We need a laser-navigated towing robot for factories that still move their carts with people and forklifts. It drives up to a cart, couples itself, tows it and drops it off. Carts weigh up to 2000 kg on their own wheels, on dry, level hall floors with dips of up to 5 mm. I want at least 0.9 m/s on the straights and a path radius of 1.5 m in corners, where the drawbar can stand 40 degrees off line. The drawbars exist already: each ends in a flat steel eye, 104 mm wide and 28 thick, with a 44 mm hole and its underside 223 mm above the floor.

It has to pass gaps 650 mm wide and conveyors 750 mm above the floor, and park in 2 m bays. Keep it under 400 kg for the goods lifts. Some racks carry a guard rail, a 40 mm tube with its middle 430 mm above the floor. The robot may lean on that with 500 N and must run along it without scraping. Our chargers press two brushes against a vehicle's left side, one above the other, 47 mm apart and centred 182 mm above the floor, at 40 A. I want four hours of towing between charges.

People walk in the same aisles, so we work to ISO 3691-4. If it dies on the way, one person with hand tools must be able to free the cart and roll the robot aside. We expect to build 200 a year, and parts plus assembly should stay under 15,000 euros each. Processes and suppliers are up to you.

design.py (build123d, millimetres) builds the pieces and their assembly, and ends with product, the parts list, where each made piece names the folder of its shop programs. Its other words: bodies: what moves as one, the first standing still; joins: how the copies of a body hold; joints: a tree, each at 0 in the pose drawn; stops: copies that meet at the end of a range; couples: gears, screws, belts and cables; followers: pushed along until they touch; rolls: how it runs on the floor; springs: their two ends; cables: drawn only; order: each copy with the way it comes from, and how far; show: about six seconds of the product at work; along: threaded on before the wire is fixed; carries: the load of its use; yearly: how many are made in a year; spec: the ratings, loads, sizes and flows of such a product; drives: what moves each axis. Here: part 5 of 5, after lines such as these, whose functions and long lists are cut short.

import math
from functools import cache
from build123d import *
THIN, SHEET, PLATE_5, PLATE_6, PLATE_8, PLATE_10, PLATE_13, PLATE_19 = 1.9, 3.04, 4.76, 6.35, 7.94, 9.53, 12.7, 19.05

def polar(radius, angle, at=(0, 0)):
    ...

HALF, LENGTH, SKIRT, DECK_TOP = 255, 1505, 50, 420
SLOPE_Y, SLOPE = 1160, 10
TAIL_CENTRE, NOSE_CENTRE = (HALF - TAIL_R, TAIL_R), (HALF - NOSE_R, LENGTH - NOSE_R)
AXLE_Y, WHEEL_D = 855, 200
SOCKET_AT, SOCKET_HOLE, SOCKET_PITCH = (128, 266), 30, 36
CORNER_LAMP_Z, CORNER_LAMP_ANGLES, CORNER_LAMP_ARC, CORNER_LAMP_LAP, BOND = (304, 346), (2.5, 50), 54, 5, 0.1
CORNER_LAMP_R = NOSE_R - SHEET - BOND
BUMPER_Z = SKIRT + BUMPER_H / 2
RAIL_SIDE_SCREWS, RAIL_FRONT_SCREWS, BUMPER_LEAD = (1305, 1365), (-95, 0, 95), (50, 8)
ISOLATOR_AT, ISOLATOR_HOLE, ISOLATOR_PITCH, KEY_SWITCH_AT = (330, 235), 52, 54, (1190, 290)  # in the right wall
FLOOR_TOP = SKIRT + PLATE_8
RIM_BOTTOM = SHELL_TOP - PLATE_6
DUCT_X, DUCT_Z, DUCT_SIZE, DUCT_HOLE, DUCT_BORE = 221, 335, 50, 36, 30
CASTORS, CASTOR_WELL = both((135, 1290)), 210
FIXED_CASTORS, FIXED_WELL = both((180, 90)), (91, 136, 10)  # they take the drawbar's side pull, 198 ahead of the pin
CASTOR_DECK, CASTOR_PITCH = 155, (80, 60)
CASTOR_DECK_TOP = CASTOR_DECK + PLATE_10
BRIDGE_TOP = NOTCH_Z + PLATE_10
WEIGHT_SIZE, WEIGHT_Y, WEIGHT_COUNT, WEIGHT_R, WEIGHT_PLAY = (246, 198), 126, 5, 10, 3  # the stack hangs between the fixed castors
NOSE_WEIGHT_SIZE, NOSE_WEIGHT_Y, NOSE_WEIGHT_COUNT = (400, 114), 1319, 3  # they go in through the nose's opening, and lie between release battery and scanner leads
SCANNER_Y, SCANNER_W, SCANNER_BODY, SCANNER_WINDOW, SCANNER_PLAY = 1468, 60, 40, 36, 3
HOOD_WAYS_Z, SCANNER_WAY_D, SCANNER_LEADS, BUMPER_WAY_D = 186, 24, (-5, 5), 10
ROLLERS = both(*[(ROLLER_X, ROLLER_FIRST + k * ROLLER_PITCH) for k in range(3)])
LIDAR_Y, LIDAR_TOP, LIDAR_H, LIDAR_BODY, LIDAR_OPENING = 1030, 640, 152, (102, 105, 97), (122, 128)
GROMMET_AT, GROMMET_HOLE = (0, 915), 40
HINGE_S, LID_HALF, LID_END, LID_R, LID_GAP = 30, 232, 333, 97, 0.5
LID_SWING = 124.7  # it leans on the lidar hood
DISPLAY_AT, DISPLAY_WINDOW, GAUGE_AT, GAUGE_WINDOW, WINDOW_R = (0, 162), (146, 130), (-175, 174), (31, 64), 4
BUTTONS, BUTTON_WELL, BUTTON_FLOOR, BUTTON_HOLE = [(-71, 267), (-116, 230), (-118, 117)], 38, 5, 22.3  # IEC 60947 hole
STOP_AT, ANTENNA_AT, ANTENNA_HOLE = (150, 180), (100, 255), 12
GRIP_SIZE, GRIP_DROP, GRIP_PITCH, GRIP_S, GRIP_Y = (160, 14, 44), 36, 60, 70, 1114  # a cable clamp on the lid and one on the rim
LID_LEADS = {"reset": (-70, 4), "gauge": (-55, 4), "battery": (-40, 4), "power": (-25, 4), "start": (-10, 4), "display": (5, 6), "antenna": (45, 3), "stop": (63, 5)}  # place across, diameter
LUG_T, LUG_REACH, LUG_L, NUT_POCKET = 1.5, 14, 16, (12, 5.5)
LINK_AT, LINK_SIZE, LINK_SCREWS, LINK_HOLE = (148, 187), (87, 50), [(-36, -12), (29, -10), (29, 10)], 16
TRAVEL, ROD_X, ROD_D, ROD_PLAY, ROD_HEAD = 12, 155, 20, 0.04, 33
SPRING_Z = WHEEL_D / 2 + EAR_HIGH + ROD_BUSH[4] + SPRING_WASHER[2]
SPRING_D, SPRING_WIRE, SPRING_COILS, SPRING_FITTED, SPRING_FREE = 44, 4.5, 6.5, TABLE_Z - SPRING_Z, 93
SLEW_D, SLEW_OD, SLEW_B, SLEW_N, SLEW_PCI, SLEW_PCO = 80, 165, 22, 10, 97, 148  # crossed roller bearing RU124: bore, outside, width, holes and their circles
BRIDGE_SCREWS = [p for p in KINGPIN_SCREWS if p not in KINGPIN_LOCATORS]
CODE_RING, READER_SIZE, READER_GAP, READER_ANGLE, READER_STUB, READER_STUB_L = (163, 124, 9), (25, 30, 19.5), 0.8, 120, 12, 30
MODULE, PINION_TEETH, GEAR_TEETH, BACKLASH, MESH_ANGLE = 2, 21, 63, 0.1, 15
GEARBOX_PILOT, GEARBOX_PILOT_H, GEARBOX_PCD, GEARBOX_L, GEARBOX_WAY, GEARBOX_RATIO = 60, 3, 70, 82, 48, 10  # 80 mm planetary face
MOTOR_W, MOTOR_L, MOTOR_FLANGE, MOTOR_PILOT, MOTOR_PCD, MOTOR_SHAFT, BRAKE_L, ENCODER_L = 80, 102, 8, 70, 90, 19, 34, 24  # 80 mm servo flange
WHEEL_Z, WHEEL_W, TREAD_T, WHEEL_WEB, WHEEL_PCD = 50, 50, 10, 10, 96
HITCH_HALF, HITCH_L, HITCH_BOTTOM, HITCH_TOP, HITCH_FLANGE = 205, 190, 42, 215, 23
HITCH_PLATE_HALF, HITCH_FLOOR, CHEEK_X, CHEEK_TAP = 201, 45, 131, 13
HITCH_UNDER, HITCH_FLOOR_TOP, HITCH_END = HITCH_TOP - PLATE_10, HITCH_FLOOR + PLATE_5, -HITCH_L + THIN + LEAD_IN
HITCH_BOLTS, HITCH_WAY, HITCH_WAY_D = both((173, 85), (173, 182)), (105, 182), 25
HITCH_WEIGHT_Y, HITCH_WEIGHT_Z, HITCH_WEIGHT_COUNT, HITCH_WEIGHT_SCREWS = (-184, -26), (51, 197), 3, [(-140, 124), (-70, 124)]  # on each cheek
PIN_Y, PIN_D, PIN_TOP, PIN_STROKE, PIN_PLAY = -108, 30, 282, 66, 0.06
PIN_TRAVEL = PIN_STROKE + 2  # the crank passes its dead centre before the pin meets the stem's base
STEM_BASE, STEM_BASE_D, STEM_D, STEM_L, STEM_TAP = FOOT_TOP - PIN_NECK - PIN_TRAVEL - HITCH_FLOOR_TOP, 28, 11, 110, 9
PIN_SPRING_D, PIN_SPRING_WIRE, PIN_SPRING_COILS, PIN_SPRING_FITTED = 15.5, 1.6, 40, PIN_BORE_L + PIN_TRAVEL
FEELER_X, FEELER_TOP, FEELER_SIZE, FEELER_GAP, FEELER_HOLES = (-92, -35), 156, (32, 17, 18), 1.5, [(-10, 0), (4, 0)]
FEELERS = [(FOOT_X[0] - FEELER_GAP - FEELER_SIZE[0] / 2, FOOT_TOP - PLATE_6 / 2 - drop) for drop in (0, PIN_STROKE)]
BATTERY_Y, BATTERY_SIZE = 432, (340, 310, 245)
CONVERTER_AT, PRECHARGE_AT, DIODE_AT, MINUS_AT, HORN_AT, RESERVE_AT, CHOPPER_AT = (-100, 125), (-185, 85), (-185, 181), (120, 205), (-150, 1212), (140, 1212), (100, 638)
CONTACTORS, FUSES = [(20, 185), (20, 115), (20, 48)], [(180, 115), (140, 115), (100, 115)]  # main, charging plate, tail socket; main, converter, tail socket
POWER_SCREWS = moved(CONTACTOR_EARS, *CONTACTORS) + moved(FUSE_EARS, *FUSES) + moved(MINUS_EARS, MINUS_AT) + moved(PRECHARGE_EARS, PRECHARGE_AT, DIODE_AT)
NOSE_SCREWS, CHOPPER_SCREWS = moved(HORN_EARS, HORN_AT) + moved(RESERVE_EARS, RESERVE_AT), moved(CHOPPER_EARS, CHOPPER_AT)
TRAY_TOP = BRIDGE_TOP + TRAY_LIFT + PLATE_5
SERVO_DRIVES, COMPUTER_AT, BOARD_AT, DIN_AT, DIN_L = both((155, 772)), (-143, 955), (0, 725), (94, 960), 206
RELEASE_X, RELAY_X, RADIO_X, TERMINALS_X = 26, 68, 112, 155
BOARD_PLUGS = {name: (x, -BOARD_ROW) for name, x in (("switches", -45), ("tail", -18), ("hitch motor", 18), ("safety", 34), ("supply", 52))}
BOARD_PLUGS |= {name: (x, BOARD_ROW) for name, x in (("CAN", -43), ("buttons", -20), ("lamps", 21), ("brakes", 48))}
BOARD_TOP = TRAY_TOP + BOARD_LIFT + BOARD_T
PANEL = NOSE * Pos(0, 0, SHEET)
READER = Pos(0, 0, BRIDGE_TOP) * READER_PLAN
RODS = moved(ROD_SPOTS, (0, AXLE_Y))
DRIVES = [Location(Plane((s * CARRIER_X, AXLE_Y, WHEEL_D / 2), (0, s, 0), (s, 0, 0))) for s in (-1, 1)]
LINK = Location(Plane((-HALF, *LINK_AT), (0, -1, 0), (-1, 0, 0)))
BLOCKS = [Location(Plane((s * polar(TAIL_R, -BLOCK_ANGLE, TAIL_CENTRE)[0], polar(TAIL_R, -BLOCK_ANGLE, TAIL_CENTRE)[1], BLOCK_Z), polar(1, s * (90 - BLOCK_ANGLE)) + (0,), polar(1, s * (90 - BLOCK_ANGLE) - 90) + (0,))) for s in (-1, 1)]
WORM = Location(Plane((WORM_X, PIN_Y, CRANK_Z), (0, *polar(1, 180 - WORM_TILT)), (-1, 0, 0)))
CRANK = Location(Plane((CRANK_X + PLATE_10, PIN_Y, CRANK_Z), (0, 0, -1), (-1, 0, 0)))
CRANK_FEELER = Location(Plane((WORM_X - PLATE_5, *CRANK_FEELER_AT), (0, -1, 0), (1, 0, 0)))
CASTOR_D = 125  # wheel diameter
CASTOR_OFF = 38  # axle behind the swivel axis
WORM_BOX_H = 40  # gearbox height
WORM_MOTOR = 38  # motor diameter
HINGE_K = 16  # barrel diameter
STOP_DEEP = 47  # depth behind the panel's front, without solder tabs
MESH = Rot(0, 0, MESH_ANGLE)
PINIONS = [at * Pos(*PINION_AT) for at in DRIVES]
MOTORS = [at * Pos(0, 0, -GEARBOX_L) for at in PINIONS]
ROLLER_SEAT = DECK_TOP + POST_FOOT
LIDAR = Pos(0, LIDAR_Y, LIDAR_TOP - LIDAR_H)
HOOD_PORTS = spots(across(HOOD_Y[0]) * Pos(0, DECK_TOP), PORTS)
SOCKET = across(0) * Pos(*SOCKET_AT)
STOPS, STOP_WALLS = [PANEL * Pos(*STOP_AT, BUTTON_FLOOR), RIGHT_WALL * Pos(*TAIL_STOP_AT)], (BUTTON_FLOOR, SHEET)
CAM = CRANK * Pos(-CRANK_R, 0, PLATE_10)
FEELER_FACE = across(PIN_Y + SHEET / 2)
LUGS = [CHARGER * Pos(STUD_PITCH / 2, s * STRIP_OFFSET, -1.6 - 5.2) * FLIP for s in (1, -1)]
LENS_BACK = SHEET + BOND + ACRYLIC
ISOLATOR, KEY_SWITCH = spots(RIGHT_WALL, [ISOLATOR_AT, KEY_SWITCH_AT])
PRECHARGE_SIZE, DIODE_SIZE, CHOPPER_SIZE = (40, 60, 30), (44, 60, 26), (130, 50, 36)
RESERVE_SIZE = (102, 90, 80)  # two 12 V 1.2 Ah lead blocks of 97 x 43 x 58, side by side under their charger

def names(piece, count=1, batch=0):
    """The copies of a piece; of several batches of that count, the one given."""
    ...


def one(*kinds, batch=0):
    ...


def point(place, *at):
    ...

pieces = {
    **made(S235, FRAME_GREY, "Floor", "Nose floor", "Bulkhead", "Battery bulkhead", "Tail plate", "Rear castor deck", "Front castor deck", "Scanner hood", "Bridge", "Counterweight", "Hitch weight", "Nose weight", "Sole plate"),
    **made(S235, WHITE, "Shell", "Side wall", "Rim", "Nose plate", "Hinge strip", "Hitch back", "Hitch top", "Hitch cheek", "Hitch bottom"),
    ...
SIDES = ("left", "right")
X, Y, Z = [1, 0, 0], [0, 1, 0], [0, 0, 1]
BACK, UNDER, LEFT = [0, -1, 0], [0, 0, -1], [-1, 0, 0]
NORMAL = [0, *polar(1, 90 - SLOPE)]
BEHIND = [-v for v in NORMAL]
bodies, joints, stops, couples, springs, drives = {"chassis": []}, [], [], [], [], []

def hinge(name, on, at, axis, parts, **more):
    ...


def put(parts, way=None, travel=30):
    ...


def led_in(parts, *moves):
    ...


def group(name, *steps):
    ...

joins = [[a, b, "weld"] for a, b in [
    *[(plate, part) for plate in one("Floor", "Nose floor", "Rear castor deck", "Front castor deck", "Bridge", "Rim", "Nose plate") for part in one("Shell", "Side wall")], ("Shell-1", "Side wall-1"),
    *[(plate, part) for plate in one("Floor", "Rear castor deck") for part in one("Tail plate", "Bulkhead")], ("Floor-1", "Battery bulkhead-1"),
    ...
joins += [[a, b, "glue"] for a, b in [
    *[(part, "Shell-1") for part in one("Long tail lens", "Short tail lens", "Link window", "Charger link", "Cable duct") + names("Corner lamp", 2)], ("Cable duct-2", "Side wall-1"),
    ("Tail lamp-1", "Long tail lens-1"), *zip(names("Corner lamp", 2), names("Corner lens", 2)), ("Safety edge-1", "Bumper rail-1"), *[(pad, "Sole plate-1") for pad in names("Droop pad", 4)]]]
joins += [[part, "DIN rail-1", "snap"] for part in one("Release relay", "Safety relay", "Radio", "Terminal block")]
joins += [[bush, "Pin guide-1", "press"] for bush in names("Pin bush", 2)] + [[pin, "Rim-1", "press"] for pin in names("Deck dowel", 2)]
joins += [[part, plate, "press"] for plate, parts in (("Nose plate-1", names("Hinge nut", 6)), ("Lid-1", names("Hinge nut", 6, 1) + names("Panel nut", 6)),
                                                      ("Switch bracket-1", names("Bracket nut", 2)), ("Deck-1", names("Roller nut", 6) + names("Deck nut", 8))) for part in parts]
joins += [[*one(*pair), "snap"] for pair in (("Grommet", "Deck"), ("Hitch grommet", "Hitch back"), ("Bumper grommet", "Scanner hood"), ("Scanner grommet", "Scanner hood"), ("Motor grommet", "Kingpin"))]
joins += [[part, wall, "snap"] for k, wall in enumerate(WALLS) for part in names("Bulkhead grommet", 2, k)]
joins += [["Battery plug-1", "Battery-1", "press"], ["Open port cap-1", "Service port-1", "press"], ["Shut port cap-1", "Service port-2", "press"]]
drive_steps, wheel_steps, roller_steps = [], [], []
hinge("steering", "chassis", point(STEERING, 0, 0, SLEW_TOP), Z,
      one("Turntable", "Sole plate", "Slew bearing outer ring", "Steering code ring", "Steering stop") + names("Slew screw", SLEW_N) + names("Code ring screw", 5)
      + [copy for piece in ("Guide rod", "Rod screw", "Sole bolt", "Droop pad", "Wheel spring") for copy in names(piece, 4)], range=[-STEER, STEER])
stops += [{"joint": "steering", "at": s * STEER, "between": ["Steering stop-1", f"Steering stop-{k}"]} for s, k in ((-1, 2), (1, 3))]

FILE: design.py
for k, side in enumerate(SIDES):
    out, inward = (LEFT, X) if k == 0 else (X, LEFT)
    carrier, hub, pinion, rods = *one("Carrier", "Hub", "Pinion", batch=k), RODS[2 * k:2 * k + 2]
    bushes, washers, inner, outer = names("Rod bush", 4, k), names("Spring washer", 2, k), names("Wheel bearing inner ring", 2, k), names("Wheel bearing outer ring", 2, k)
    bodies[f"{side} carrier"] = (one("Carrier", "Axle", "Gearbox case", "Motor stator", "Motor brake", "Motor encoder", "Bearing spacer", "Gear cover", "Hub seal", batch=k) + bushes + inner
                                 + one("End washer", "End screw", batch=k + 2) + one("Jack lug", "Jack screw", "Jack nut", batch=k) + names("Jack lug screw", 2, k) + washers + names("Cover dowel", 2, k) + names("Gear cover screw", 6, k)
                                 + names("Axle screw", 4, k) + names("Gearbox screw", 4, k) + names("Motor screw", 4, k))
    joints.append({"name": f"{side} suspension", "type": "slide", "on": "steering", "moves": f"{side} carrier", "at": [*rods[0], WHEEL_D / 2], "axis": Z, "range": [-TRAVEL, TRAVEL]})
    stops += [{"joint": f"{side} suspension", "at": -TRAVEL, "between": [bushes[0], f"Droop pad-{2 * k + 1}"]}, {"joint": f"{side} suspension", "at": TRAVEL, "between": [washers[0], f"Guide rod-{2 * k + 1}"]}]
    springs += [{"copy": spring, "from": [f"{side} carrier", [*at, SPRING_Z]], "to": ["steering", [*at, SPRING_Z + SPRING_FITTED]]} for spring, at in zip(names("Wheel spring", 2, k), rods)]
    hinge(f"{side} wheel", f"{side} carrier", point(DRIVES[k], 0, 0, WHEEL_Z + WHEEL_W / 2), LEFT,
          one("Hub", "Ring spacer", "Wheel gear", "Wheel centre", "Wheel tread", "Hub cap", batch=k) + outer + names("Gear screw", 6, k) + names("Wheel screw", 6, k))
    hinge(f"{side} pinion", f"{side} carrier", point(PINIONS[k], 0, 0, 0), LEFT, one("Gearbox output", "Pinion key", "Pinion", "End washer", "End screw", batch=k))
    hinge(f"{side} rotor", f"{side} carrier", point(MOTORS[k], 0, 0, 0), LEFT, one("Gearbox input", "Clamp screw", "Motor rotor", batch=k))
    couples += [{"follows": f"{side} pinion", "drive": f"{side} wheel", "ratio": -GEAR_TEETH / PINION_TEETH, "between": one("Pinion", "Wheel gear", batch=k)},
                {"follows": f"{side} rotor", "drive": f"{side} pinion", "ratio": GEARBOX_RATIO, "between": one("Gearbox input", "Gearbox output", batch=k), "unit": True}]
    # 2.39 N m x 30 x 0.92; the drive allows twice that. 3000 rpm give 1.05 m/s
    drives.append({"joint": f"{side} wheel", "by": one("Motor stator", "Motor rotor", batch=k), "rated": 66, "peak": 132, "speed": 600, "brake": True})
    joins += [[part, carrier, "press"] for part in names("Cover dowel", 2, k) + bushes] + [[ring, hub, "press"] for ring in outer]
    joins += [[*one("Hub seal", "Gear cover", batch=k), "press"], [*one("Gearbox input", "Motor rotor", batch=k), "clamp"]]
    drive_steps += [
        group(f"{side} cover", put(one("Gear cover", batch=k)), put(one("Hub seal", batch=k), inward)),
        group(f"{side} hub", put([hub]), put([inner[1], outer[1]], inward, 60), put(one("Ring spacer", batch=k), inward, 50), put(one("Bearing spacer", batch=k), inward, 50), put([inner[0], outer[0]], inward),
              put([f"@{side} cover"], inward, 40), put(one("Wheel gear", batch=k), inward), put(names("Gear screw", 6, k), inward)),
        group(f"{side} jack", put(one("Jack screw", batch=k)), put(one("Jack nut", batch=k), UNDER, 70)),
        group(f"{side} drive", put([carrier]), put(bushes[0::2], UNDER, 45), put(bushes[1::2], Z),
              put(one("Axle", batch=k), inward, 95), put(names("Axle screw", 4, k), inward),
              put(one("Gearbox case", "Gearbox output", "Gearbox input", batch=k), inward, 60), put(names("Gearbox screw", 4, k), out, 50),
              led_in(one("Pinion key", batch=k), [a - b for a, b in zip(point(PINIONS[k] * MESH, 5, 0, 0), point(PINIONS[k], 0, 0, 0))], [50 * v for v in out]),
              put([pinion], out, 40), put(one("End washer", batch=k), out), put(one("End screw", batch=k), out),
              put([f"@{side} hub"], out, 80), put(names("Cover dowel", 2, k), out), put(names("Gear cover screw", 6, k), out), put(one("End washer", batch=k + 2), out), put(one("End screw", batch=k + 2), out),
              put(one("Motor stator", "Motor rotor", "Motor brake", "Motor encoder", batch=k), inward, 50), put(names("Motor screw", 4, k), inward, 150), put(one("Clamp screw", batch=k), Z, 60),
              put(one("Jack lug", batch=k), out), put(names("Jack lug screw", 2, k), out), put([f"@{side} jack"], Z, 70), put(washers, Z))]
    wheel_steps += [put(one("Wheel centre", "Wheel tread", batch=k), out, 120), put(one("Hub cap", batch=k), out, 80), put(names("Wheel screw", 6, k), out, 90)]

for k, (x, y) in enumerate(CASTORS):
    hinge(f"castor {k + 1}", "chassis", [x, y, CASTOR_DECK], Z, one("Castor fork", batch=k))
    hinge(f"castor wheel {k + 1}", f"castor {k + 1}", [x, y - CASTOR_OFF, CASTOR_D / 2], LEFT, one("Castor wheel", batch=k))
    hinge(f"fixed wheel {k + 1}", "chassis", [*FIXED_CASTORS[k], CASTOR_D / 2], LEFT, one("Fixed castor wheel", batch=k))

for k, (x, y) in enumerate(ROLLERS):
    hinge(f"roller {k + 1}", "chassis", [x, y, ROLLER_SEAT], Z, one("Roller", "Roller bearing outer ring", "Roller circlip", batch=k))
    joins += [[*one("Roller bearing outer ring", "Roller", batch=k), "press"], [*one("Roller circlip", "Roller", batch=k), "snap"]]
    roller_steps += [group(f"roller {k + 1}", put(one("Roller", batch=k)), put(one("Roller bearing inner ring", "Roller bearing outer ring", batch=k), Z),
                           put(one("Roller circlip", batch=k), Z), put(one("Roller post", batch=k), UNDER)),
                     put([f"@roller {k + 1}"], Z)]

hinge("hitch cam", "chassis", point(CRANK, 0, 0, 0), X, one("Hitch motor shaft", "Crank key", "Crank", "Crank set screw", "Shaft set screw", "Cam stud", "Cam nut"), range=[0, 180])
hinge("cam roller", "hitch cam", point(CAM, 0, 0, 0), X, one("Cam roller"))
# The crank only draws the pin down: 12 N m give 360 N, of which the spring takes 75 N at most. The spring alone raises it, with 65 N falling to 24 N:
# under a missed eye or a finger it stays down and isn't reported up, and a dead tug is uncoupled by pushing it down through the eye
drives.append({"joint": "hitch cam", "by": one("Hitch gearbox", "Hitch motor shaft"), "rated": 12, "peak": 12, "speed": 60})
bodies["hitch pin"] = one("Hitch pin", "Pin foot", "Pin nut")
joints.append({"name": "hitch pin", "type": "slide", "on": "chassis", "moves": "hitch pin", "at": [0, PIN_Y, HITCH_TOP], "axis": Z, "range": [-PIN_TRAVEL, 0]})
stops += [{"joint": "hitch pin", "at": 0, "between": ["Pin foot-1", "Pin bush-2"]}, {"joint": "hitch pin", "at": -PIN_TRAVEL, "between": one("Hitch pin", "Spring stem")}]
springs.append({"copy": "Pin spring-1", "from": ["chassis", [0, PIN_Y, HITCH_FLOOR_TOP + STEM_BASE]], "to": ["hitch pin", [0, PIN_Y, HITCH_FLOOR_TOP + STEM_BASE + PIN_SPRING_FITTED]]})
# three hinges hold 15 N m against the lid's 4.3; fully open it leans past centre
hinge("lid", "chassis", point(PANEL, 0, HINGE_S, HINGE_K / 2), X,
      one("Lid", "Handle", "Control panel", "Display", "Battery gauge", "Start button", "Power button", "Reset button", "Antenna", "Antenna nut",
          "Emergency stop body", "Emergency stop head", "Emergency stop nut", "Emergency stop contacts")
      + names("Moving leaf", 3) + names("Moving leaf screw", 6) + names("Hinge nut", 6, 1) + names("Handle screw", 2) + names("Panel screw", 6) + names("Panel nut", 6)
      + names("Display screw", 6) + names("Button nut", 3) + one("Cable clamp", batch=1) + names("Cable clamp screw", 2, 1),
      range=[0, LID_SWING], holds_by=one("Fixed leaf", "Moving leaf"))
stops += [{"joint": "lid", "at": 0, "between": one("Lid", "Nose plate")}, {"joint": "lid", "at": LID_SWING, "between": one("Control panel", "Lidar hood")}]

OUTWARD = [[a - b for a, b in zip(point(at, 0, 0, 1), point(at, 0, 0, 0))] for at in BLOCKS]
UNIT_SCREWS = names("Unit screw", len(POWER_SCREWS + NOSE_SCREWS + CHOPPER_SCREWS))
NOSE_UNIT_SCREWS = UNIT_SCREWS[len(POWER_SCREWS):len(POWER_SCREWS + NOSE_SCREWS)]
order = [
    put(one("Floor")), group("tail frame", put(one("Rear castor deck")), put(one("Tail plate"), BACK), put(["Bulkhead-1"], Y)), put(["@tail frame"], Z), put(one("Battery bulkhead"), Z), put(one("Bridge"), Z, 150),
    group("nose frame", put(one("Front castor deck")), put(["Bulkhead-2"], BACK), put(one("Scanner hood"), Y), put(one("Nose floor"), UNDER)), put(["@nose frame"], Y, 100),
    put(one("Shell"), Z, 400), put(one("Side wall"), X), put(one("Rim"), Z), group("nose", put(one("Nose plate")), put(names("Hinge nut", 6), BEHIND)), put(["@nose"], NORMAL),
    put(names("Bulkhead grommet", 6), BACK, 25), put(one("Bumper grommet", "Scanner grommet"), BACK), put(names("Deck dowel", 2), Z),
    *[put(one("Castor plate", "Castor fork", "Castor wheel", batch=k), UNDER, 170) for k in range(2)],
    *[put(one("Fixed castor bracket", "Fixed castor wheel", batch=k), UNDER, 170) for k in range(2)], put(names("Castor screw", 16), UNDER, 15),
    put(one("Earthing strap"), UNDER), put(one("Strap screw"), UNDER),
    *drive_steps, group("sole", put(one("Sole plate")), put(names("Droop pad", 4), Z)),
    # the drive unit is built upside down on the bench, where the sole's bolts draw the springs to length; the frame is then lowered onto it
    group("drive unit", put(one("Turntable")), put(one("Slew bearing outer ring", "Slew bearing inner ring"), UNDER), put(names("Slew screw", SLEW_N), UNDER),
          put(names("Guide rod", 4), UNDER), put(names("Rod screw", 4), Z, 40), put(names("Wheel spring", 4), UNDER, 210),
          *[put([f"@{side} drive"], UNDER, 180) for side in SIDES], put(["@sole"], UNDER), put(names("Sole bolt", 4), UNDER, 60),
          put(one("Steering code ring"), Z), put(names("Code ring screw", 5) + one("Steering stop"), Z), put(one("Kingpin"), Z), put(names("Kingpin locating screw", 2), Z, 50)),
    put(names("Steering stop", 3)[1:], UNDER, 260), put(["@drive unit"], UNDER, 280), put(names("Kingpin screw", len(BRIDGE_SCREWS)), Z, 190), put(one("Motor grommet"), Z, 160), *wheel_steps,
    group("pin", put(one("Pin guide")), put(["Pin bush-1"], Z), put(["Pin bush-2"], UNDER), put(one("Hitch pin"), Z, 110), put(one("Pin foot"), UNDER), put(one("Pin nut"), UNDER)),
    group("hitch bottom", put(one("Switch bracket")), put(names("Bracket nut", 2), Z, 120), put(one("Hitch bottom"), UNDER), put(one("Spring stem"), Z), put(one("Stem screw") + names("Bracket screw", 2, 1), UNDER),
          put(names("Proximity switch", 2), Y), put(names("Switch screw", 4), Y), put(one("Pin spring"), Z, 130)),
    group("crank", put(one("Crank")), put(one("Cam stud", "Cam roller"), LEFT), put(one("Cam nut"), X)),
    group("hitch motor", put(one("Motor bracket")), put(one("Hitch gearbox", "Hitch motor", "Hitch motor shaft"), X, 50), put(names("Hitch motor screw", 4), LEFT),
          put(["Proximity switch-3"], LEFT), put(names("Switch screw", 2, 2), LEFT),
          put(one("Crank key"), UNDER, 10), put(["@crank"], LEFT), put(one("Crank set screw"), UNDER, 15), put(one("Shaft set screw"), BACK, 15)),
    group("hitch", put(one("Hitch back")), put(one("Hitch top"), Z), put(names("Hitch cheek", 2), UNDER, 170), put(["@pin"], UNDER, 250), put(names("Guide screw", 4), Z),
          put(["@hitch bottom"], UNDER, 220), put(names("Hitch bottom screw", 4), UNDER), led_in(["@hitch motor"], [14, 0, 0], [0, -200, 0]), put(names("Bracket screw", 2), UNDER)),
    put(["@hitch"], BACK), put(names("Hitch bolt", 4), BACK, 220), put(one("Hitch grommet"), Y, 40),
    *[put([part], out, 70) for k, out in enumerate((LEFT, X)) for part in names("Hitch weight", HITCH_WEIGHT_COUNT, k)],
    put(names("Hitch weight screw", 2), LEFT, 70), put(names("Hitch weight screw", 2, 1), X, 70), put(one("Hitch cover"), BACK, 200), put(names("Hitch cover screw", 4), Z),
    *[group(f"strip {k + 1}", put(one("Contact strip", batch=k)), put(names("Contact screw", 4)[k::2], LEFT, 50), put(names("Strip nut", 4)[k::2], X, 45)) for k in range(2)],
    group("charging plate", put(one("Charging insulator")), put(["@strip 1"], LEFT, 50), put(["@strip 2"], LEFT, 50), put(names("Contact washer", 4), X), put(names("Contact nut", 4), X)),
    put(["@charging plate"], LEFT), led_in(names("Insulator screw", 4), [100, 0, 0], [0, 0, 300]), *[led_in(names(part, 2), [100, 0, 0], [0, 0, 300]) for part in ("Cable lug", "Lug nut")],
    put(one("Link window"), LEFT), put(one("Window screw") + names("Rear window screw", 2), LEFT), put(one("Charger link"), X, 40),
    *[step for k in range(2) for step in (put(one("Corner block", batch=k), OUTWARD[k]), put(names("Block screw", 2, k), OUTWARD[k]),
                                          led_in(names("Block nut", 2, k), [-100 * v for v in OUTWARD[k]], [0, 0, 230]))],
    put(one("Long tail lens", "Short tail lens"), Y, 60), put(one("Tail lamp"), Y, 60),
    *[put(one(part, batch=k), [way * s * 0.89, way * 0.45, 0], 80) for k, s in enumerate((-1, 1)) for part, way in (("Corner lamp", -1), ("Corner lens", 1))],
    put(one("Tail socket", "Socket cap"), BACK, 40), put(names("Socket screw", 4), BACK, 45),
    put(one("Bumper rail"), Y, 230), put(names("Rail screw", 2), LEFT), put(names("Rail screw", 2, 1), X), put(names("Rail screw", 7)[4:], Y), put(one("Safety edge"), Y, 240),
    put(one("Obstacle scanner"), UNDER, 170), put(names("Scanner screw", 2), Z, 180), led_in(one("Horn", "Release battery"), [0, 0, 10], [0, 50, 0], [0, 0, 270]), put(NOSE_UNIT_SCREWS, Z, 270),
    *[put(one("Nose weight", batch=k), Z, 270) for k in range(NOSE_WEIGHT_COUNT)], put(names("Nose weight screw", 4), Z, 270),
    *[put(one("Counterweight", batch=k), UNDER, 120) for k in range(WEIGHT_COUNT)], put(names("Counterweight screw", 4), UNDER, 130),
    led_in(["Contactor-3", "Precharge unit-1"], [0, 0, 10], [0, 40, 0], [0, 0, 270]),
    put(one("Converter", "Charge diode", "Main fuse", "Converter fuse", "Socket fuse", "Minus post", "Brake chopper") + names("Contactor", 2), Z, 280),
    put(names("Converter screw", 4) + [screw for screw in UNIT_SCREWS if screw not in NOSE_UNIT_SCREWS], Z, 270),
    put(one("Battery isolator", "Fuse hatch", "Brake release switch"), X, 60), put(names("Isolator screw", 4) + names("Hatch screw", 4), X), led_in(one("Release switch nut"), [-120, 0, 0], [0, 60, 0], [0, 0, 160]),
    put(one("Emergency stop body", "Emergency stop head", batch=1), X), *[put(one(part, batch=1), LEFT, 50) for part in ("Emergency stop nut", "Emergency stop contacts")],
    led_in(one("Cable clamp"), [0, 0, -30], [0, 150, 0], [0, 0, 100]), put(names("Cable clamp screw", 2), Z),
    led_in(["Cable duct-1"], [60, 0, 0], [0, 0, 130]), led_in(["Cable duct-2"], [-60, 0, 0], [0, 0, 130]),
    group("electrics", put(one("Electrical plate")), put(names("Servo drive", 2) + one("Navigation computer", "DIN rail") + names("Board standoff", 6), Z), put(names("Electrics screw", 12) + names("DIN rail screw", 2), Z, 60),
          put(one("IO board"), Z), put(names("Board screw", 6), Z), put(one("Release relay", "Safety relay", "Radio", "Terminal block"), Z)),
    put(names("Plate standoff", 6), Z, 160), put(["@electrics"], Z, 150), put(names("Plate screw", 6), Z, 150),
    group("encoder", put(one("Steering encoder")), put(one("Encoder plate"), Z, 40), put(names("Steering encoder screw", 2), Z)), put(["@encoder"], Z, 170), put(names("Encoder plate screw", 2), Z, 160),
    put(one("Battery", "Battery plug"), Z, 380), put(names("Battery screw", 4), Z, 380),
    group("lidar", put(one("Lidar stand")), put(one("Lidar body", "Lidar collar", "Lidar window", "Lidar cap"), Z), put(names("Lidar screw", 4), UNDER, 80)),
    group("hood", put(one("Lidar hood")), put(["Hood side-1"], LEFT), put(["Hood side-2"], X), put(["Service port-1", "Open port cap-1"], BACK), put(["Service port-2", "Shut port cap-1"], BACK), put(names("Port nut", 2), Y)),
    group("deck", put(one("Deck")), put(names("Roller nut", 6) + names("Deck nut", 8), UNDER), put(one("Grommet"), Z), *roller_steps, put(names("Roller cap", 6), Z), put(names("Roller screw", 6), Z, 40),
          put(["@lidar"], Z), put(names("Stand screw", 4), Z), put(["@hood"], Z, 230), put(names("Hood screw", 4), Z)),
    put(["@deck"], Z), put(names("Deck screw", 6), Z),
    group("panel", put(one("Control panel")), put(one("Start button", "Power button", "Reset button", "Antenna"), NORMAL, 50), put(one("Emergency stop body", "Emergency stop head"), NORMAL, 60),
          put(names("Button nut", 3) + one("Antenna nut", "Emergency stop nut"), BEHIND, 40), put(one("Emergency stop contacts"), BEHIND, 40),
          put(one("Display", "Battery gauge"), BEHIND), put(names("Display screw", 6), BEHIND, 40)),
    group("lid", put(one("Lid")), put(names("Hinge nut", 6, 1) + names("Panel nut", 6) + ["Cable clamp-2"], BEHIND), put(one("Handle") + names("Cable clamp screw", 2, 1), NORMAL),
          put(names("Handle screw", 2), BEHIND), put(["@panel"], NORMAL, 70), put(names("Panel screw", 6), NORMAL)),
    put(one("Hinge strip"), NORMAL), put(["@lid"], NORMAL, 80), *[put(one("Fixed leaf", "Moving leaf", "Hinge pin", batch=k), NORMAL) for k in range(3)],
    put(names("Fixed leaf screw", 6) + names("Moving leaf screw", 6), NORMAL)]


# ---- Cables
# Most plugs, lugs and cable ties are left undrawn
def lead(d, finish, *corners):
    """A cable along straight runs, bent to 3.5 diameters at each corner. A corner is a point of the chassis, or (body, point)."""
    on, at = zip(*[(c[0], Vector(c[1])) if isinstance(c[0], str) else ("chassis", Vector(c)) for c in corners])
    ways = [(b - a).normalized() for a, b in zip(at, at[1:])]
    through = [(on[0], at[0], ways[0])]
    for body, corner, before, after in zip(on[1:], at[1:], ways, ways[1:]):
        tangent = 3.5 * d * math.tan(math.radians(before.get_angle(after)) / 2)
        through += [(body, corner - before * tangent, before), (body, corner + after * tangent, after)]
    through.append((on[-1], at[-1], ways[-1]))
    return {"d": d, "finish": finish, "through": [[body, [round(v, 2) for v in p], [round(v, 3) for v in way]] for body, p, way in through]}


def rise(terminal, z, dx=0, dy=0):
    """From a terminal straight up to a height."""
    x, y = terminal[0] + dx, terminal[1] + dy
    return [(x, y, terminal[2]), (x, y, z)]


def drop(terminal, z, dx=0, dy=0):
    return rise(terminal, z, dx, dy)[::-1]


def arch(start, end, z):
    return rise(start, z) + drop(end, z)


def lane(side, k, *ys):
    """A place in a duct and in the bulkheads' holes: 0 to 5 in a ring, 6 in its middle, and the halves outside it, for thin leads."""
    x, z = polar(12.5 if k % 1 else 10 * (k < 6), 60 * k, (DUCT_X, DUCT_Z))
    return [(side * x, y, z) for y in ys]


def plug(name, dx=0):
    return BOARD_AT[0] + BOARD_PLUGS[name][0] + dx, BOARD_AT[1] + BOARD_PLUGS[name][1], BOARD_TOP + 9


def computer(column, row):
    return COMPUTER_AT[0] + 20 + 22 * column, COMPUTER_AT[1] - 50 + 20 * row, TRAY_TOP + 50

def servo(side, dx, end):
    """A terminal at a drive's rear end (-1), or a socket at its front end (1)."""
    return side * (SERVO_DRIVES[1][0] + dx), SERVO_DRIVES[1][1] + 52 * end, TRAY_TOP + 44


def relay(dx, end, row=1):
    """A terminal of the safety relay, in the inner (0) or the outer row (1) at its rear (-1) or front end (1)."""
    return RELAY_X + dx, DIN_AT[1] + (35 + 9 * row) * end, TRAY_TOP + 56


def release(dx, end, row=1):
    return RELEASE_X + dx, DIN_AT[1] + (27 + 9 * row) * end, TRAY_TOP + 46


def radio(dx, end):
    return RADIO_X + dx, DIN_AT[1] + 37 * end, TRAY_TOP + 56


def terminal(dx, end):
    return TERMINALS_X + dx, DIN_AT[1] + 27 * end, TRAY_TOP + 42


def from_lid(name, finish, at, depth, below, *onward):
    """From the back of a device through the lid's clamp, and in a hanging loop through the rim's clamp."""
    (x, d), level, z = LID_LEADS[name], -SHEET - GRIP_DROP, RIM_BOTTOM - GRIP_DROP
    under = [point(PANEL, *p) for p in ((*at, -depth), (*at, -below), (x, GRIP_S + 28, level), (x, GRIP_S - 38, level))]
    return lead(d, finish, *[("lid", p) for p in under], (x, SLOPE_Y + 75, 210), (x, GRIP_Y + 32, 210), (x, GRIP_Y + 32, z), (x, GRIP_Y - 24, z), *onward)


def service_loop(k, top):
    """Down through the deck's grommet, and back and forth on top of all other leads: with 550 of slack the deck is lifted off, stood beside the tug, and then unplugged."""
    x, y, turn, back = GROMMET_AT[0] + 7 * k - 10.5, GROMMET_AT[1] + 4, LOOP_Y - 8 * k, (-84, -92, -100, 60)[k]
    aside = x - 28  # clear of the deck's finger hole
    return [(x, y, top), *[(*at, LOOP_Z) for at in ((x, y), (x, 885 - 3 * k), (aside, 850 - 3 * k), (aside, turn), (back, turn), (back, y - 12 * k))]]


def port_loop(k, x):
    """From a service port forward and back beside the lidar: slack for lifting the hood over it."""
    across_x, y, z = PORT_PLUGS[k]
    return [(across_x, y, z), (across_x, y + 20, z), (x, 940, z), (x, 1080, z), (x, 1080, z + 38), (x, 900, z + 38), (7 * k - 3.5, 900, z + 38), *service_loop(k + 1, z - 10)]


def through_tail(dx, dz, y):
    return [(HITCH_WAY[0] + dx, at, HITCH_WAY[1] + dz) for at in (y, 45)]


def up_kingpin(k, d, finish, socket, way, *onward):
    """From a motor's socket in an S, which follows the suspension, and up through the kingpin, where it twists with the steering. A motor's drive stands across from its wheel."""
    side, z = 1 - 2 * k, 208
    x, y = side * way[0], AXLE_Y + side * way[1]
    return lead(d, finish, *[(f"{SIDES[k]} carrier", p) for p in rise(point(MOTORS[k], 0, *socket), z)], ("steering", (x, y, z)), (x, y, onward[0][2]), *onward)


RED, DARK, GREY, GREEN, ORANGE, BLUE, YELLOW = "red plastic", "black rubber", "grey plastic", "green plastic", "#e07818 plastic", "blue plastic", "yellow plastic"
FUSE_IN, FUSE_OUT, SMALL_FUSE_OUT, SMALL_FUSE_IN, SOCKET_FUSE_IN, SOCKET_FUSE_OUT = [(x, y + s, CASTOR_DECK_TOP + 42) for x, y in FUSES for s in (32, -32)]
MAIN_IN, MAIN_OUT, CHARGE_OUT, CHARGE_IN, SOCKET_OUT, SOCKET_IN = [(x + s, y, CASTOR_DECK_TOP + 72) for x, y in CONTACTORS for s in (14, -14)]
MAIN_COIL, CHARGE_COIL, SOCKET_COIL = [[(x - s, y, CASTOR_DECK_TOP + 35) for s in (28, 50)] for x, y in CONTACTORS]
MAIN_MIRROR, CHARGE_MIRROR, SOCKET_MIRROR = [[(x + s, y, CASTOR_DECK_TOP + 35) for s in (28, 48)] for x, y in CONTACTORS]
MINUS, CONVERTER = (*MINUS_AT, CASTOR_DECK_TOP + 46), (CONVERTER_AT[0], CONVERTER_AT[1] - 50, CASTOR_DECK_TOP + 50)
PRECHARGE, RESERVE, CHOPPER = (*PRECHARGE_AT, CASTOR_DECK_TOP + PRECHARGE_SIZE[2] + 8), (*RESERVE_AT, CASTOR_DECK_TOP + RESERVE_SIZE[2] + 8), (*CHOPPER_AT, BRIDGE_TOP + CHOPPER_SIZE[2] + 8)
DIODE, LOOP_Y, LOOP_Z = (*DIODE_AT, CASTOR_DECK_TOP + DIODE_SIZE[2] + 8), 620, 405
ISOLATOR_OUT, ISOLATOR_IN = [[point(ISOLATOR, s, 0, -depth) for depth in (46, 74)] for s in (-12, 12)]
KEY_SWITCH_LEADS = [[point(KEY_SWITCH, s, 0, -depth) for depth in (40, 60)] for s in (-4, 4)]
PLUG_Y, PLUG_Z = BATTERY_Y - 142, FLOOR_TOP + BATTERY_SIZE[2] + 15
STRIP_PLUS, STRIP_MINUS = [point(at, 0, -LUG_REACH, LUG_L) for at in LUGS]
BATTERY_CAN, BATTERY_SWITCH = [(x, BATTERY_Y - 100, PLUG_Z - 3) for x in (-60, -100)]
POWER_SOCKET, BRAKE_SOCKET, ENCODER_SOCKET = (54, 19 - MOTOR_L), (52, 13 - MOTOR_L - BRAKE_L), (46, 12 - MOTOR_L - BRAKE_L - ENCODER_L)
LIDAR_PLUGS = [point(LIDAR, x, -LIDAR_BODY[1] / 2 - 16, 35) for x in (-20, 20)]
SCANNER_PLUGS = [[(x, y, HOOD_WAYS_Z) for y in (SCANNER_Y - SCANNER_W / 2, 1394)] for x in SCANNER_LEADS]
PORT_PLUGS = [point(at, 0, 0, -22) for at in HOOD_PORTS]
FEELER_ENDS = [point(FEELER_FACE, x - FEELER_SIZE[0] / 2, z, -FEELER_SIZE[1] / 2) for x, z in FEELERS]
CRANK_FEELER_END = [point(CRANK_FEELER, -FEELER_SIZE[0] / 2 - out, 0, -FEELER_SIZE[1] / 2) for out in (0, 18)]
HITCH_MOTOR_END = point(WORM, -92, 0, -WORM_BOX_H / 2 - WORM_MOTOR / 2)
LAMP_PLUGS = [[(s * x, y, 322) for x, y in (polar(r, CORNER_LAMP_ARC / 2, NOSE_CENTRE) for r in (CORNER_LAMP_R - 12, 75))] for s in (-1, 1)]

# Rails
#   48 V: battery (51.2 V, 80 Ah, 100 A) > isolator in the right wall > 63 A fuse > main contactor > two servo drives (20 A rated, 50 A peak); 16 mm2, then 10 mm2 to each drive.
#   The precharge unit bridges the main contactor with 47 ohm for a second before it closes. The brake chopper burns what a full battery can't take.
#   The power button wakes and shuts off the battery's management board, and with it every rail.
#   Charging, 40 A: contact strips > charge diode > charge contactor > 63 A fuse. The diode lets no current out to the plus strip, even past a welded contactor.
#   That coil's 24 V comes through the safety relay, only at rest with the torque off and after the link has found a charger; the tug can't drive until its mirror contact has shut.
#   Tail socket (10 mm2) > 40 A fuse > its own contactor > 63 A fuse; it is dead until the charger feeds that coil through the pilot contacts.
#   24 V, 14 A: 63 A fuse > 16 A fuse > converter (2.5 mm2) > fused terminals > computer (30 W), radio, safety relay and I/O board (4 A).
#   Display, gauge and charger link take 24 V from the computer; lidar (10 W), obstacle scanner and steering encoder from the safety relay, through spare cores of their cables.
#   Safe 24 V, 3 A: from the I/O board through the safety relay's contacts, for both brakes and the hitch motor.
#   Release, 24 V 1 A: release battery > key switch > release relay, which lays both brakes on that battery and breaks the stop circuit,
#   so that a dead tug's drive unit is turned straight by hand, for its jack screws.
#   The release battery is kept full through spare cores of the same cables.
# Drivers and inputs
#   Traction motors (19 A rated) and their encoders: the servo drives, on CAN with computer and I/O board.
#   Brakes (0.5 A, through the release relay), charge contactor, lamps and horn: low-side switches of the I/O board. Hitch motor (1.8 A): its H-bridge, limited to that current.
#   The board carries 24 V only, 3.6 A with every load on; no traction current passes it. A TVS array guards its CAN lines at the plug.
#   Proximity switches, start button and the power button's second contact: inputs of the I/O board. No two of its plugs are alike.
#   A cart counts as coupled when crank and pin are both up and a short trial pull meets its load; with the crank up and the pin down, the tug lowers it and docks again.
#   Both stop buttons, safety edge, obstacle scanner and the lidar's field outputs: two channels each into the safety relay.
#   Lidar, obstacle scanner (its warning field slows the tug), safety relay, display, radio and service ports: Ethernet to the computer. Battery, gauge and charger link: its second CAN.
# Stop circuit
#   Edge or stop button: at once, with no ramp, the relay takes away both drives' torque (STO, two channels each) and the safe rail, so that both brakes fall in (category 0).
#   A tripped drive, or a steering angle that strays 5 degrees from its command, does the same, so that one wheel never brakes alone.
#   It then drops the main contactor, and only the reset button arms it again, if that contactor's mirror contact has shut.
#   Scanner or lidar field: the drives brake at 0.5 m/s2 (0.35 in bends), and the relay watches the ramp; at rest, or at once if the ramp is left, torque and safe rail go.
#   It starts again by itself, 2 s after the field is clear. The socket contactor's mirror contact keeps it from driving off a charging cable.
#   The relay picks fields and speed limit by the steering encoder and by the wheels' speeds, which the drives pass on in their STO cables:
#   1.05 m/s to 10 degrees of steering, 0.5 m/s to 21 degrees, 0.2 m/s beyond. At full speed the scanner's field is 1.6 m long: 1.1 to stop, 0.2 to react, 0.3 for a foot under its plane.
#   The lidar, 600 above the floor, watches the flank that leads a turn, and the space behind when the tug backs; it backs at 0.1 m/s, with its push limited to 150 N.
#   Wherever a field is muted the limit is 0.1 m/s too: the edge then stops the loaded train in 13 mm, within its 16 mm soft nose.
cables = [
    # 48 V and charging
    lead(8, RED, (70, PLUG_Y, PLUG_Z), (70, 262, PLUG_Z), (181, 262, PLUG_Z), *drop(ISOLATOR_IN[1], PLUG_Z)[:1], *ISOLATOR_IN[::-1]),
    lead(8, RED, ISOLATOR_OUT[0], *rise(ISOLATOR_OUT[1], 292), *drop(FUSE_IN, 292)),
    lead(8, DARK, (50, PLUG_Y, PLUG_Z), (50, 240, PLUG_Z), *drop(MINUS, PLUG_Z, -6, 5)),
    lead(8, RED, *rise(FUSE_OUT, 296, 0, 5), *drop(MAIN_IN, 296)),
    lead(8, RED, *rise(FUSE_OUT, 280, -5, -2), *drop(CHARGE_OUT, 280, 0, 4)),
    lead(8, RED, STRIP_PLUS, (-180, *STRIP_PLUS[1:]), (-170, STRIP_PLUS[1], 290), *drop(DIODE, 290, -8)),
    lead(8, RED, *rise(DIODE, 284, 8), *drop(CHARGE_IN, 284)),
    lead(8, DARK, STRIP_MINUS, (150, *STRIP_MINUS[1:]), (150, STRIP_MINUS[1], 284), *drop(MINUS, 284, 4, 6)),
    lead(6, RED, *rise(CHARGE_OUT, 262, 0, -4), *drop(SOCKET_IN, 262)),
    lead(6, RED, *arch(SOCKET_OUT, SOCKET_FUSE_IN, 262)),
    lead(6, RED, (SOCKET_AT[0] - 6, 22, SOCKET_AT[1]), (SOCKET_AT[0] - 6, 50, SOCKET_AT[1]), *drop(SOCKET_FUSE_OUT, SOCKET_AT[1])),
    lead(6, DARK, (SOCKET_AT[0] + 6, 22, SOCKET_AT[1]), (SOCKET_AT[0] + 6, 60, SOCKET_AT[1]), (120, 130, 250), *drop(MINUS, 250, 0, -8)),
    lead(3, GREY, (SOCKET_AT[0], 22, SOCKET_AT[1] + 8), (SOCKET_AT[0], 36, SOCKET_AT[1] + 8), (100, 30, 280), *drop(SOCKET_COIL[1], 280), SOCKET_COIL[0]),
    lead(6, RED, *rise(MAIN_OUT, 350, 0, -4), *lane(1, 2, 170, 700), (214, 700, 398), *drop(servo(1, 9, -1), 398)),
    lead(6, DARK, *rise(MINUS, 366, 8, -2), (238, 160, 366), *lane(1, 0, 205, 760), (234, 770, 378), *drop(servo(1, 27, -1), 378)),
    lead(6, RED, *rise(MAIN_OUT, 350, 0, 4), *lane(-1, 2, 170, 700), (-214, 700, 398), *drop(servo(-1, 9, -1), 398)),
    lead(6, DARK, *rise(MINUS, 372, -7, -4), (-231, 160, 372), *lane(-1, 0, 205, 760), (-228, 770, 378), *drop(servo(-1, 27, -1), 378)),
    lead(6, ORANGE, *arch(CHOPPER, servo(1, -9, -1), 372)),
    lead(3, RED, *rise(PRECHARGE, 306, -8), (-40, 208, 306), *drop(MAIN_IN, 306, 0, 6)),
    lead(3, RED, *rise(PRECHARGE, 272), *drop(MAIN_OUT, 272, -5)),
    lead(4, RED, *rise(FUSE_OUT, 228, 2, -7), (160, 68, 228), *drop(SMALL_FUSE_IN, 228)),
    lead(4, RED, *rise(SMALL_FUSE_OUT, 308), *drop(CONVERTER, 308, 30)),
    lead(4, DARK, *[(MINUS_AT[0] - dx, MINUS_AT[1], MINUS[2] - 10) for dx in (5, 25)], (90, 190, 240), (60, 155, 240), (-40, 150, 250), *drop(CONVERTER, 250, 15)),
    lead(4, GREY, *CHARGE_COIL, (-30, 115, 328), *lane(1, 3, 120, 682), (200, 682, 358), (150, 678, 358), (20, 676, 358), *drop(plug("tail", 2.5), 358)),
    # 24 V
    lead(7, BLUE, *rise(CONVERTER, 380, -25), *lane(1, 1, 90, 900), (205, 900, 400), *drop(terminal(0, -1), 385)),
    lead(4, BLUE, *rise(terminal(-18, -1), 357), (92, 830, 357), *drop(plug("supply"), 357)),
    lead(4, BLUE, *arch(terminal(-9, -1), relay(16, -1, 0), 403)),
    lead(4, BLUE, *arch(terminal(-9, 1), radio(-8, 1), 372)),
    lead(4, BLUE, *rise(terminal(9, 1), 408), *drop(computer(1, 5), 408)),
    # stop circuit: main coil, mirror contacts, the tail's stop button, precharge, safe rails, both drives' STO, steering angle, and the link to the computer
    lead(4, YELLOW, *MAIN_COIL, (-30, 185, 305), (0, 140, 318), *lane(1, 4, 140, 880), (195, 880, 392), *drop(relay(16, -1), 392)),
    lead(4, YELLOW, *MAIN_MIRROR, (68, 185, 282), (200, 105, 310), *lane(1, 5, 105, 862), (200, 855, 386), *drop(relay(8, -1), 386)),
    lead(3, YELLOW, *SOCKET_MIRROR, *[(x, y - 6, z) for x, y, z in MAIN_MIRROR[::-1]]),
    lead(4, YELLOW, CHARGE_MIRROR[0], (62, 115, CHARGE_MIRROR[0][2]), (66, 124, 250), (70, 134, 316), (190, 150, 316), *lane(1, 3.5, 165, 800), (196, 850, 366), (110, 860, 393), (76, 885, 393), *drop(relay(8, -1, 0), 393)),
    lead(4, YELLOW, *[point(STOPS[1], 0, 0, -depth) for depth in (STOP_DEEP, 70)], (190, 160, 358), *lane(1, 1.5, 200, 815), (190, 830, 406), *drop(relay(0, -1, 0), 406)),
    lead(4, YELLOW, *rise(PRECHARGE, 335, 8), (60, 100, 335), *lane(1, 6, 100, 845), (200, 845, 378), *drop(relay(0, -1), 378)),
    lead(4, YELLOW, *rise(relay(-16, -1), 393), (45, 800, 393), *drop(plug("safety"), 393)),
    lead(5, YELLOW, *arch(relay(-8, -1), servo(1, -10, 1), 375)),
    lead(5, YELLOW, *arch(relay(-16, -1, 0), servo(-1, -10, 1), 393)),
    lead(4, YELLOW, *rise(point(READER, 0, 0, READER_STUB_L), 362), (-20, 996, 368), *drop(relay(-16, 1, 0), 379)),
    lead(5, GREEN, *rise(relay(-8, 1, 0), 387), (10, 998, 387), *drop(computer(0, 3), 387)),
    # motors, brakes and bus
    up_kingpin(0, 9, ORANGE, POWER_SOCKET, (-8, -15), *drop(servo(1, -27, -1), 386)),
    up_kingpin(1, 9, ORANGE, POWER_SOCKET, (-8, -15), (-50, 845, 386), *drop(servo(-1, -27, -1), 386)),
    *[up_kingpin(k, 6, GREEN, ENCODER_SOCKET, (17, 0), *drop(servo(1 - 2 * k, -30, 1), 365)) for k in range(2)],
    up_kingpin(0, 5, GREY, BRAKE_SOCKET, (9, -15), (50, 836, 330), (38, 880, 366), *drop(release(6, -1), 366)),
    up_kingpin(1, 5, GREY, BRAKE_SOCKET, (9, -15), *drop(release(-6, -1), 366)),
    lead(5, GREY, *rise(plug("brakes"), 378), (48, 880, 378), *drop(release(6, -1, 0), 378)),
    lead(3, YELLOW, *arch(release(6, 1, 0), relay(-16, 1), 370)),
    lead(5, GREY, *KEY_SWITCH_LEADS[0], (120, 1140, 290), (120, 1060, 290), (30, 1050, 370), *drop(release(6, 1), 370)),
    lead(4, BLUE, *KEY_SWITCH_LEADS[1], *drop(RESERVE, KEY_SWITCH_AT[1])),
    lead(5, GREEN, *arch(computer(0, 0), servo(-1, 30, 1), 385)),
    lead(5, GREEN, *arch(servo(-1, 10, 1), servo(1, 10, 1), 399)),
    lead(5, GREEN, *rise(servo(1, 30, 1), 368), (120, 790, 350), (0, 790, 350), *drop(plug("CAN"), 350)),
    lead(5, GREEN, *rise(BATTERY_CAN, 370), (-85, 700, 377), (-100, 800, 377), *drop(computer(1, 0), 377)),
    lead(5, GREEN, *rise(radio(-8, -1), 399), (80, 890, 399), (-40, 890, 399), *drop(computer(1, 1), 390)),
    # hitch and rear fittings
    lead(5, DARK, HITCH_MOTOR_END, (CHEEK_X - 2, *HITCH_MOTOR_END[1:]), *through_tail(6, -3, -42), (100, 45, 395), (-180, 110, 395), *lane(-1, 1, 125, 735), (-205, 745, 400), (-120, 690, 400), (-60, 705, 385), *drop(plug("hitch motor"), 385)),
    lead(4, GREY, FEELER_ENDS[0], (-105, *FEELER_ENDS[0][1:]), (-105, -24, 186), *through_tail(-3, 5, -24), (80, 45, 322), *lane(-1, 4, 60, 688), (-170, 688, 342), *drop(plug("switches", -6), 350)),
    lead(4, GREY, FEELER_ENDS[1], (-115, *FEELER_ENDS[1][1:]), (-115, -30, 176), *through_tail(-5, -4, -30), (70, 38, 335), *lane(-1, 3, 45, 705), (-195, 700, 358), *drop(plug("switches"), 358)),
    lead(4, GREY, *CRANK_FEELER_END, (109, -46, 192), through_tail(4, 5, -20)[0], (109, 34, 187), (84, 32, 250), (60, 54, 312), *lane(-1, 3.5, 72, 670), (-185, 672, 364), *drop(plug("switches", 6), 364)),
    lead(4, GREY, (-190, LENS_BACK + 12, 315), (-190, 42, 315), (-234, 75, 322), *lane(-1, 6, 115, 728), (-195, 752, 355), (-105, 745, 355), *drop(plug("tail", -2.5), 370)),
    lead(4, GREEN, point(LINK, 0, 0, -SHEET - 16), point(LINK, 0, 0, -50), *lane(-1, 5, LINK_AT[0], 925), (-205, 925, 385), *drop(computer(0, 1), 385)),
    # lidar hood
    lead(6, GREEN, LIDAR_PLUGS[0], (-20, 930, LIDAR_PLUGS[0][2]), *service_loop(0, 470), *drop(computer(1, 3), LOOP_Z)),
    lead(5, GREEN, *port_loop(0, 88), *drop(computer(1, 2), LOOP_Z)),
    lead(5, GREEN, *port_loop(1, 76), *drop(computer(0, 2), LOOP_Z)),
    lead(5, YELLOW, LIDAR_PLUGS[1], (20, 930, LIDAR_PLUGS[1][2]), *service_loop(3, 470)[:-1], *drop(relay(-8, -1, 0), LOOP_Z)),
    # nose
    lead(4, GREY, *LAMP_PLUGS[0], *lane(-1, 3, 1330, 878), (-150, 878, 345), (-70, 870, 338), (-50, 800, 338), *drop(plug("lamps", -6), 338)),
    lead(4, GREY, *LAMP_PLUGS[1], *lane(1, 3, 1330, 900), (70, 895, 345), (60, 810, 338), (21, 790, 335), *drop(plug("lamps"), 335)),
    lead(4, GREY, *[(HORN_AT[0] + dx, HORN_AT[1], 180) for dx in (27, 50)], (-100, 1130, 300), (-100, 1070, 300), (-30, 1030, 312), (-36, 900, 312), (-45, 810, 330), (15, 780, 344), *drop(plug("lamps", 6), 344)),
    lead(6, YELLOW, *SCANNER_PLUGS[1], (5, 1394, 262), (88, 1300, 262), (88, 1080, 300), (88, 1070, 385), *drop(relay(16, 1), 385)),
    lead(6, GREEN, *SCANNER_PLUGS[0], (-5, 1394, 262), (-110, 1300, 262), (-123, 1080, 300), (-135, 1065, 390), *drop(computer(0, 4), 390)),
    lead(4, YELLOW, (BUMPER_LEAD[0], LENGTH + 1 - 3 * SHEET, BUMPER_Z), (BUMPER_LEAD[0], 1444, BUMPER_Z), *[(BUMPER_LEAD[0], y, HOOD_WAYS_Z) for y in (1444, 1394)], (BUMPER_LEAD[0], 1394, 262),
         (100, 1300, 262), (100, 1070, 300), (78, 1056, 378), *drop(relay(8, 1), 378)),
    # lid
    from_lid("stop", YELLOW, STOP_AT, STOP_DEEP - BUTTON_FLOOR, 72, *drop(relay(0, 1), 388)),
    from_lid("reset", YELLOW, BUTTONS[2], 34 - BUTTON_FLOOR, 50, (-60, 1060, 404), *drop(relay(-8, 1), 404)),
    from_lid("antenna", DARK, ANTENNA_AT, 9, 60, (50, 1050, 403), *drop(radio(8, 1), 403)),
    from_lid("display", GREEN, DISPLAY_AT, 28, 72, *drop(computer(1, 4), 385)),
    from_lid("gauge", GREEN, GAUGE_AT, 20, 66, *drop(computer(0, 5), 375)),
    from_lid("start", GREY, BUTTONS[0], 34 - BUTTON_FLOOR, 60, (-24, 1030, 356), (-40, 860, 356), *drop(plug("buttons", 4), 356)),
    from_lid("power", GREY, (BUTTONS[1][0] + 4, BUTTONS[1][1]), 34 - BUTTON_FLOOR, 60, (-32, 1030, 350), (-60, 960, 350), (-48, 860, 356), *drop(plug("buttons", -4), 356)),
    from_lid("battery", GREY, (BUTTONS[1][0] - 4, BUTTONS[1][1]), 34 - BUTTON_FLOOR, 60, (-60, 1060, 322), (-80, 1020, 322), (-80, 660, 322), (-90, 600, 345), *drop(BATTERY_SWITCH, 345)),
    # the tail socket's cap hangs on a cord
    lead(2, DARK, *[point(SOCKET, *p) for p in ((5, 0, 31), (26, 8, 33), (36, 26, 22), (27, 30, 8), (SOCKET_PITCH / 2, SOCKET_PITCH / 2, 4.6))])]

product = {
    "name": "Laser-navigated tugger, 2000 kg", "yearly": 200, "pieces": pieces, "bodies": bodies, "joins": joins, "joints": joints, "stops": stops, "couples": couples,
    "followers": [{"joint": "hitch pin", "between": one("Pin foot", "Cam roller"), "toward": 1}],
    "springs": springs, "drives": drives, "cables": cables, "order": order,
    "rolls": {"along": Y, "wheels": [[f"{side} wheel", f"Wheel tread-{k + 1}"] for k, side in enumerate(SIDES)] + [[f"castor wheel {k}", f"Castor wheel-{k}"] for k in (1, 2)]
              + [[f"fixed wheel {k}", f"Fixed castor wheel-{k}"] for k in (1, 2)]},
    "show": [{"move": {"hitch cam": 180}, "seconds": 1}, {"move": {"roll": -250}, "seconds": 1}, {"move": {"hitch cam": 0}, "seconds": 1}, {"light": True, "seconds": 0.3},
             {"move": {"roll": 700}, "seconds": 1.6}, {"move": {"steering": 35}, "seconds": 0.6}, {"move": {"steering": -35}, "seconds": 0.8}, {"move": {"steering": 0}, "seconds": 0.5},
             {"move": {"lid": 70}, "seconds": 0.8}, {"move": {"lid": 0}, "seconds": 0.6}],
    "carries": [{"on": one("Hitch pin"), "newtons": 712, "way": BACK}],
    "spec": {"grams": 378000, "size": [None, None, LIDAR_TOP], "volts": 48, "watts": 1500,
             "loads": [{"on": "Hitch pin-1", "newtons": 1400, "way": BACK, "at": [0, PIN_Y, HITCH_TOP + 22]}]},
}
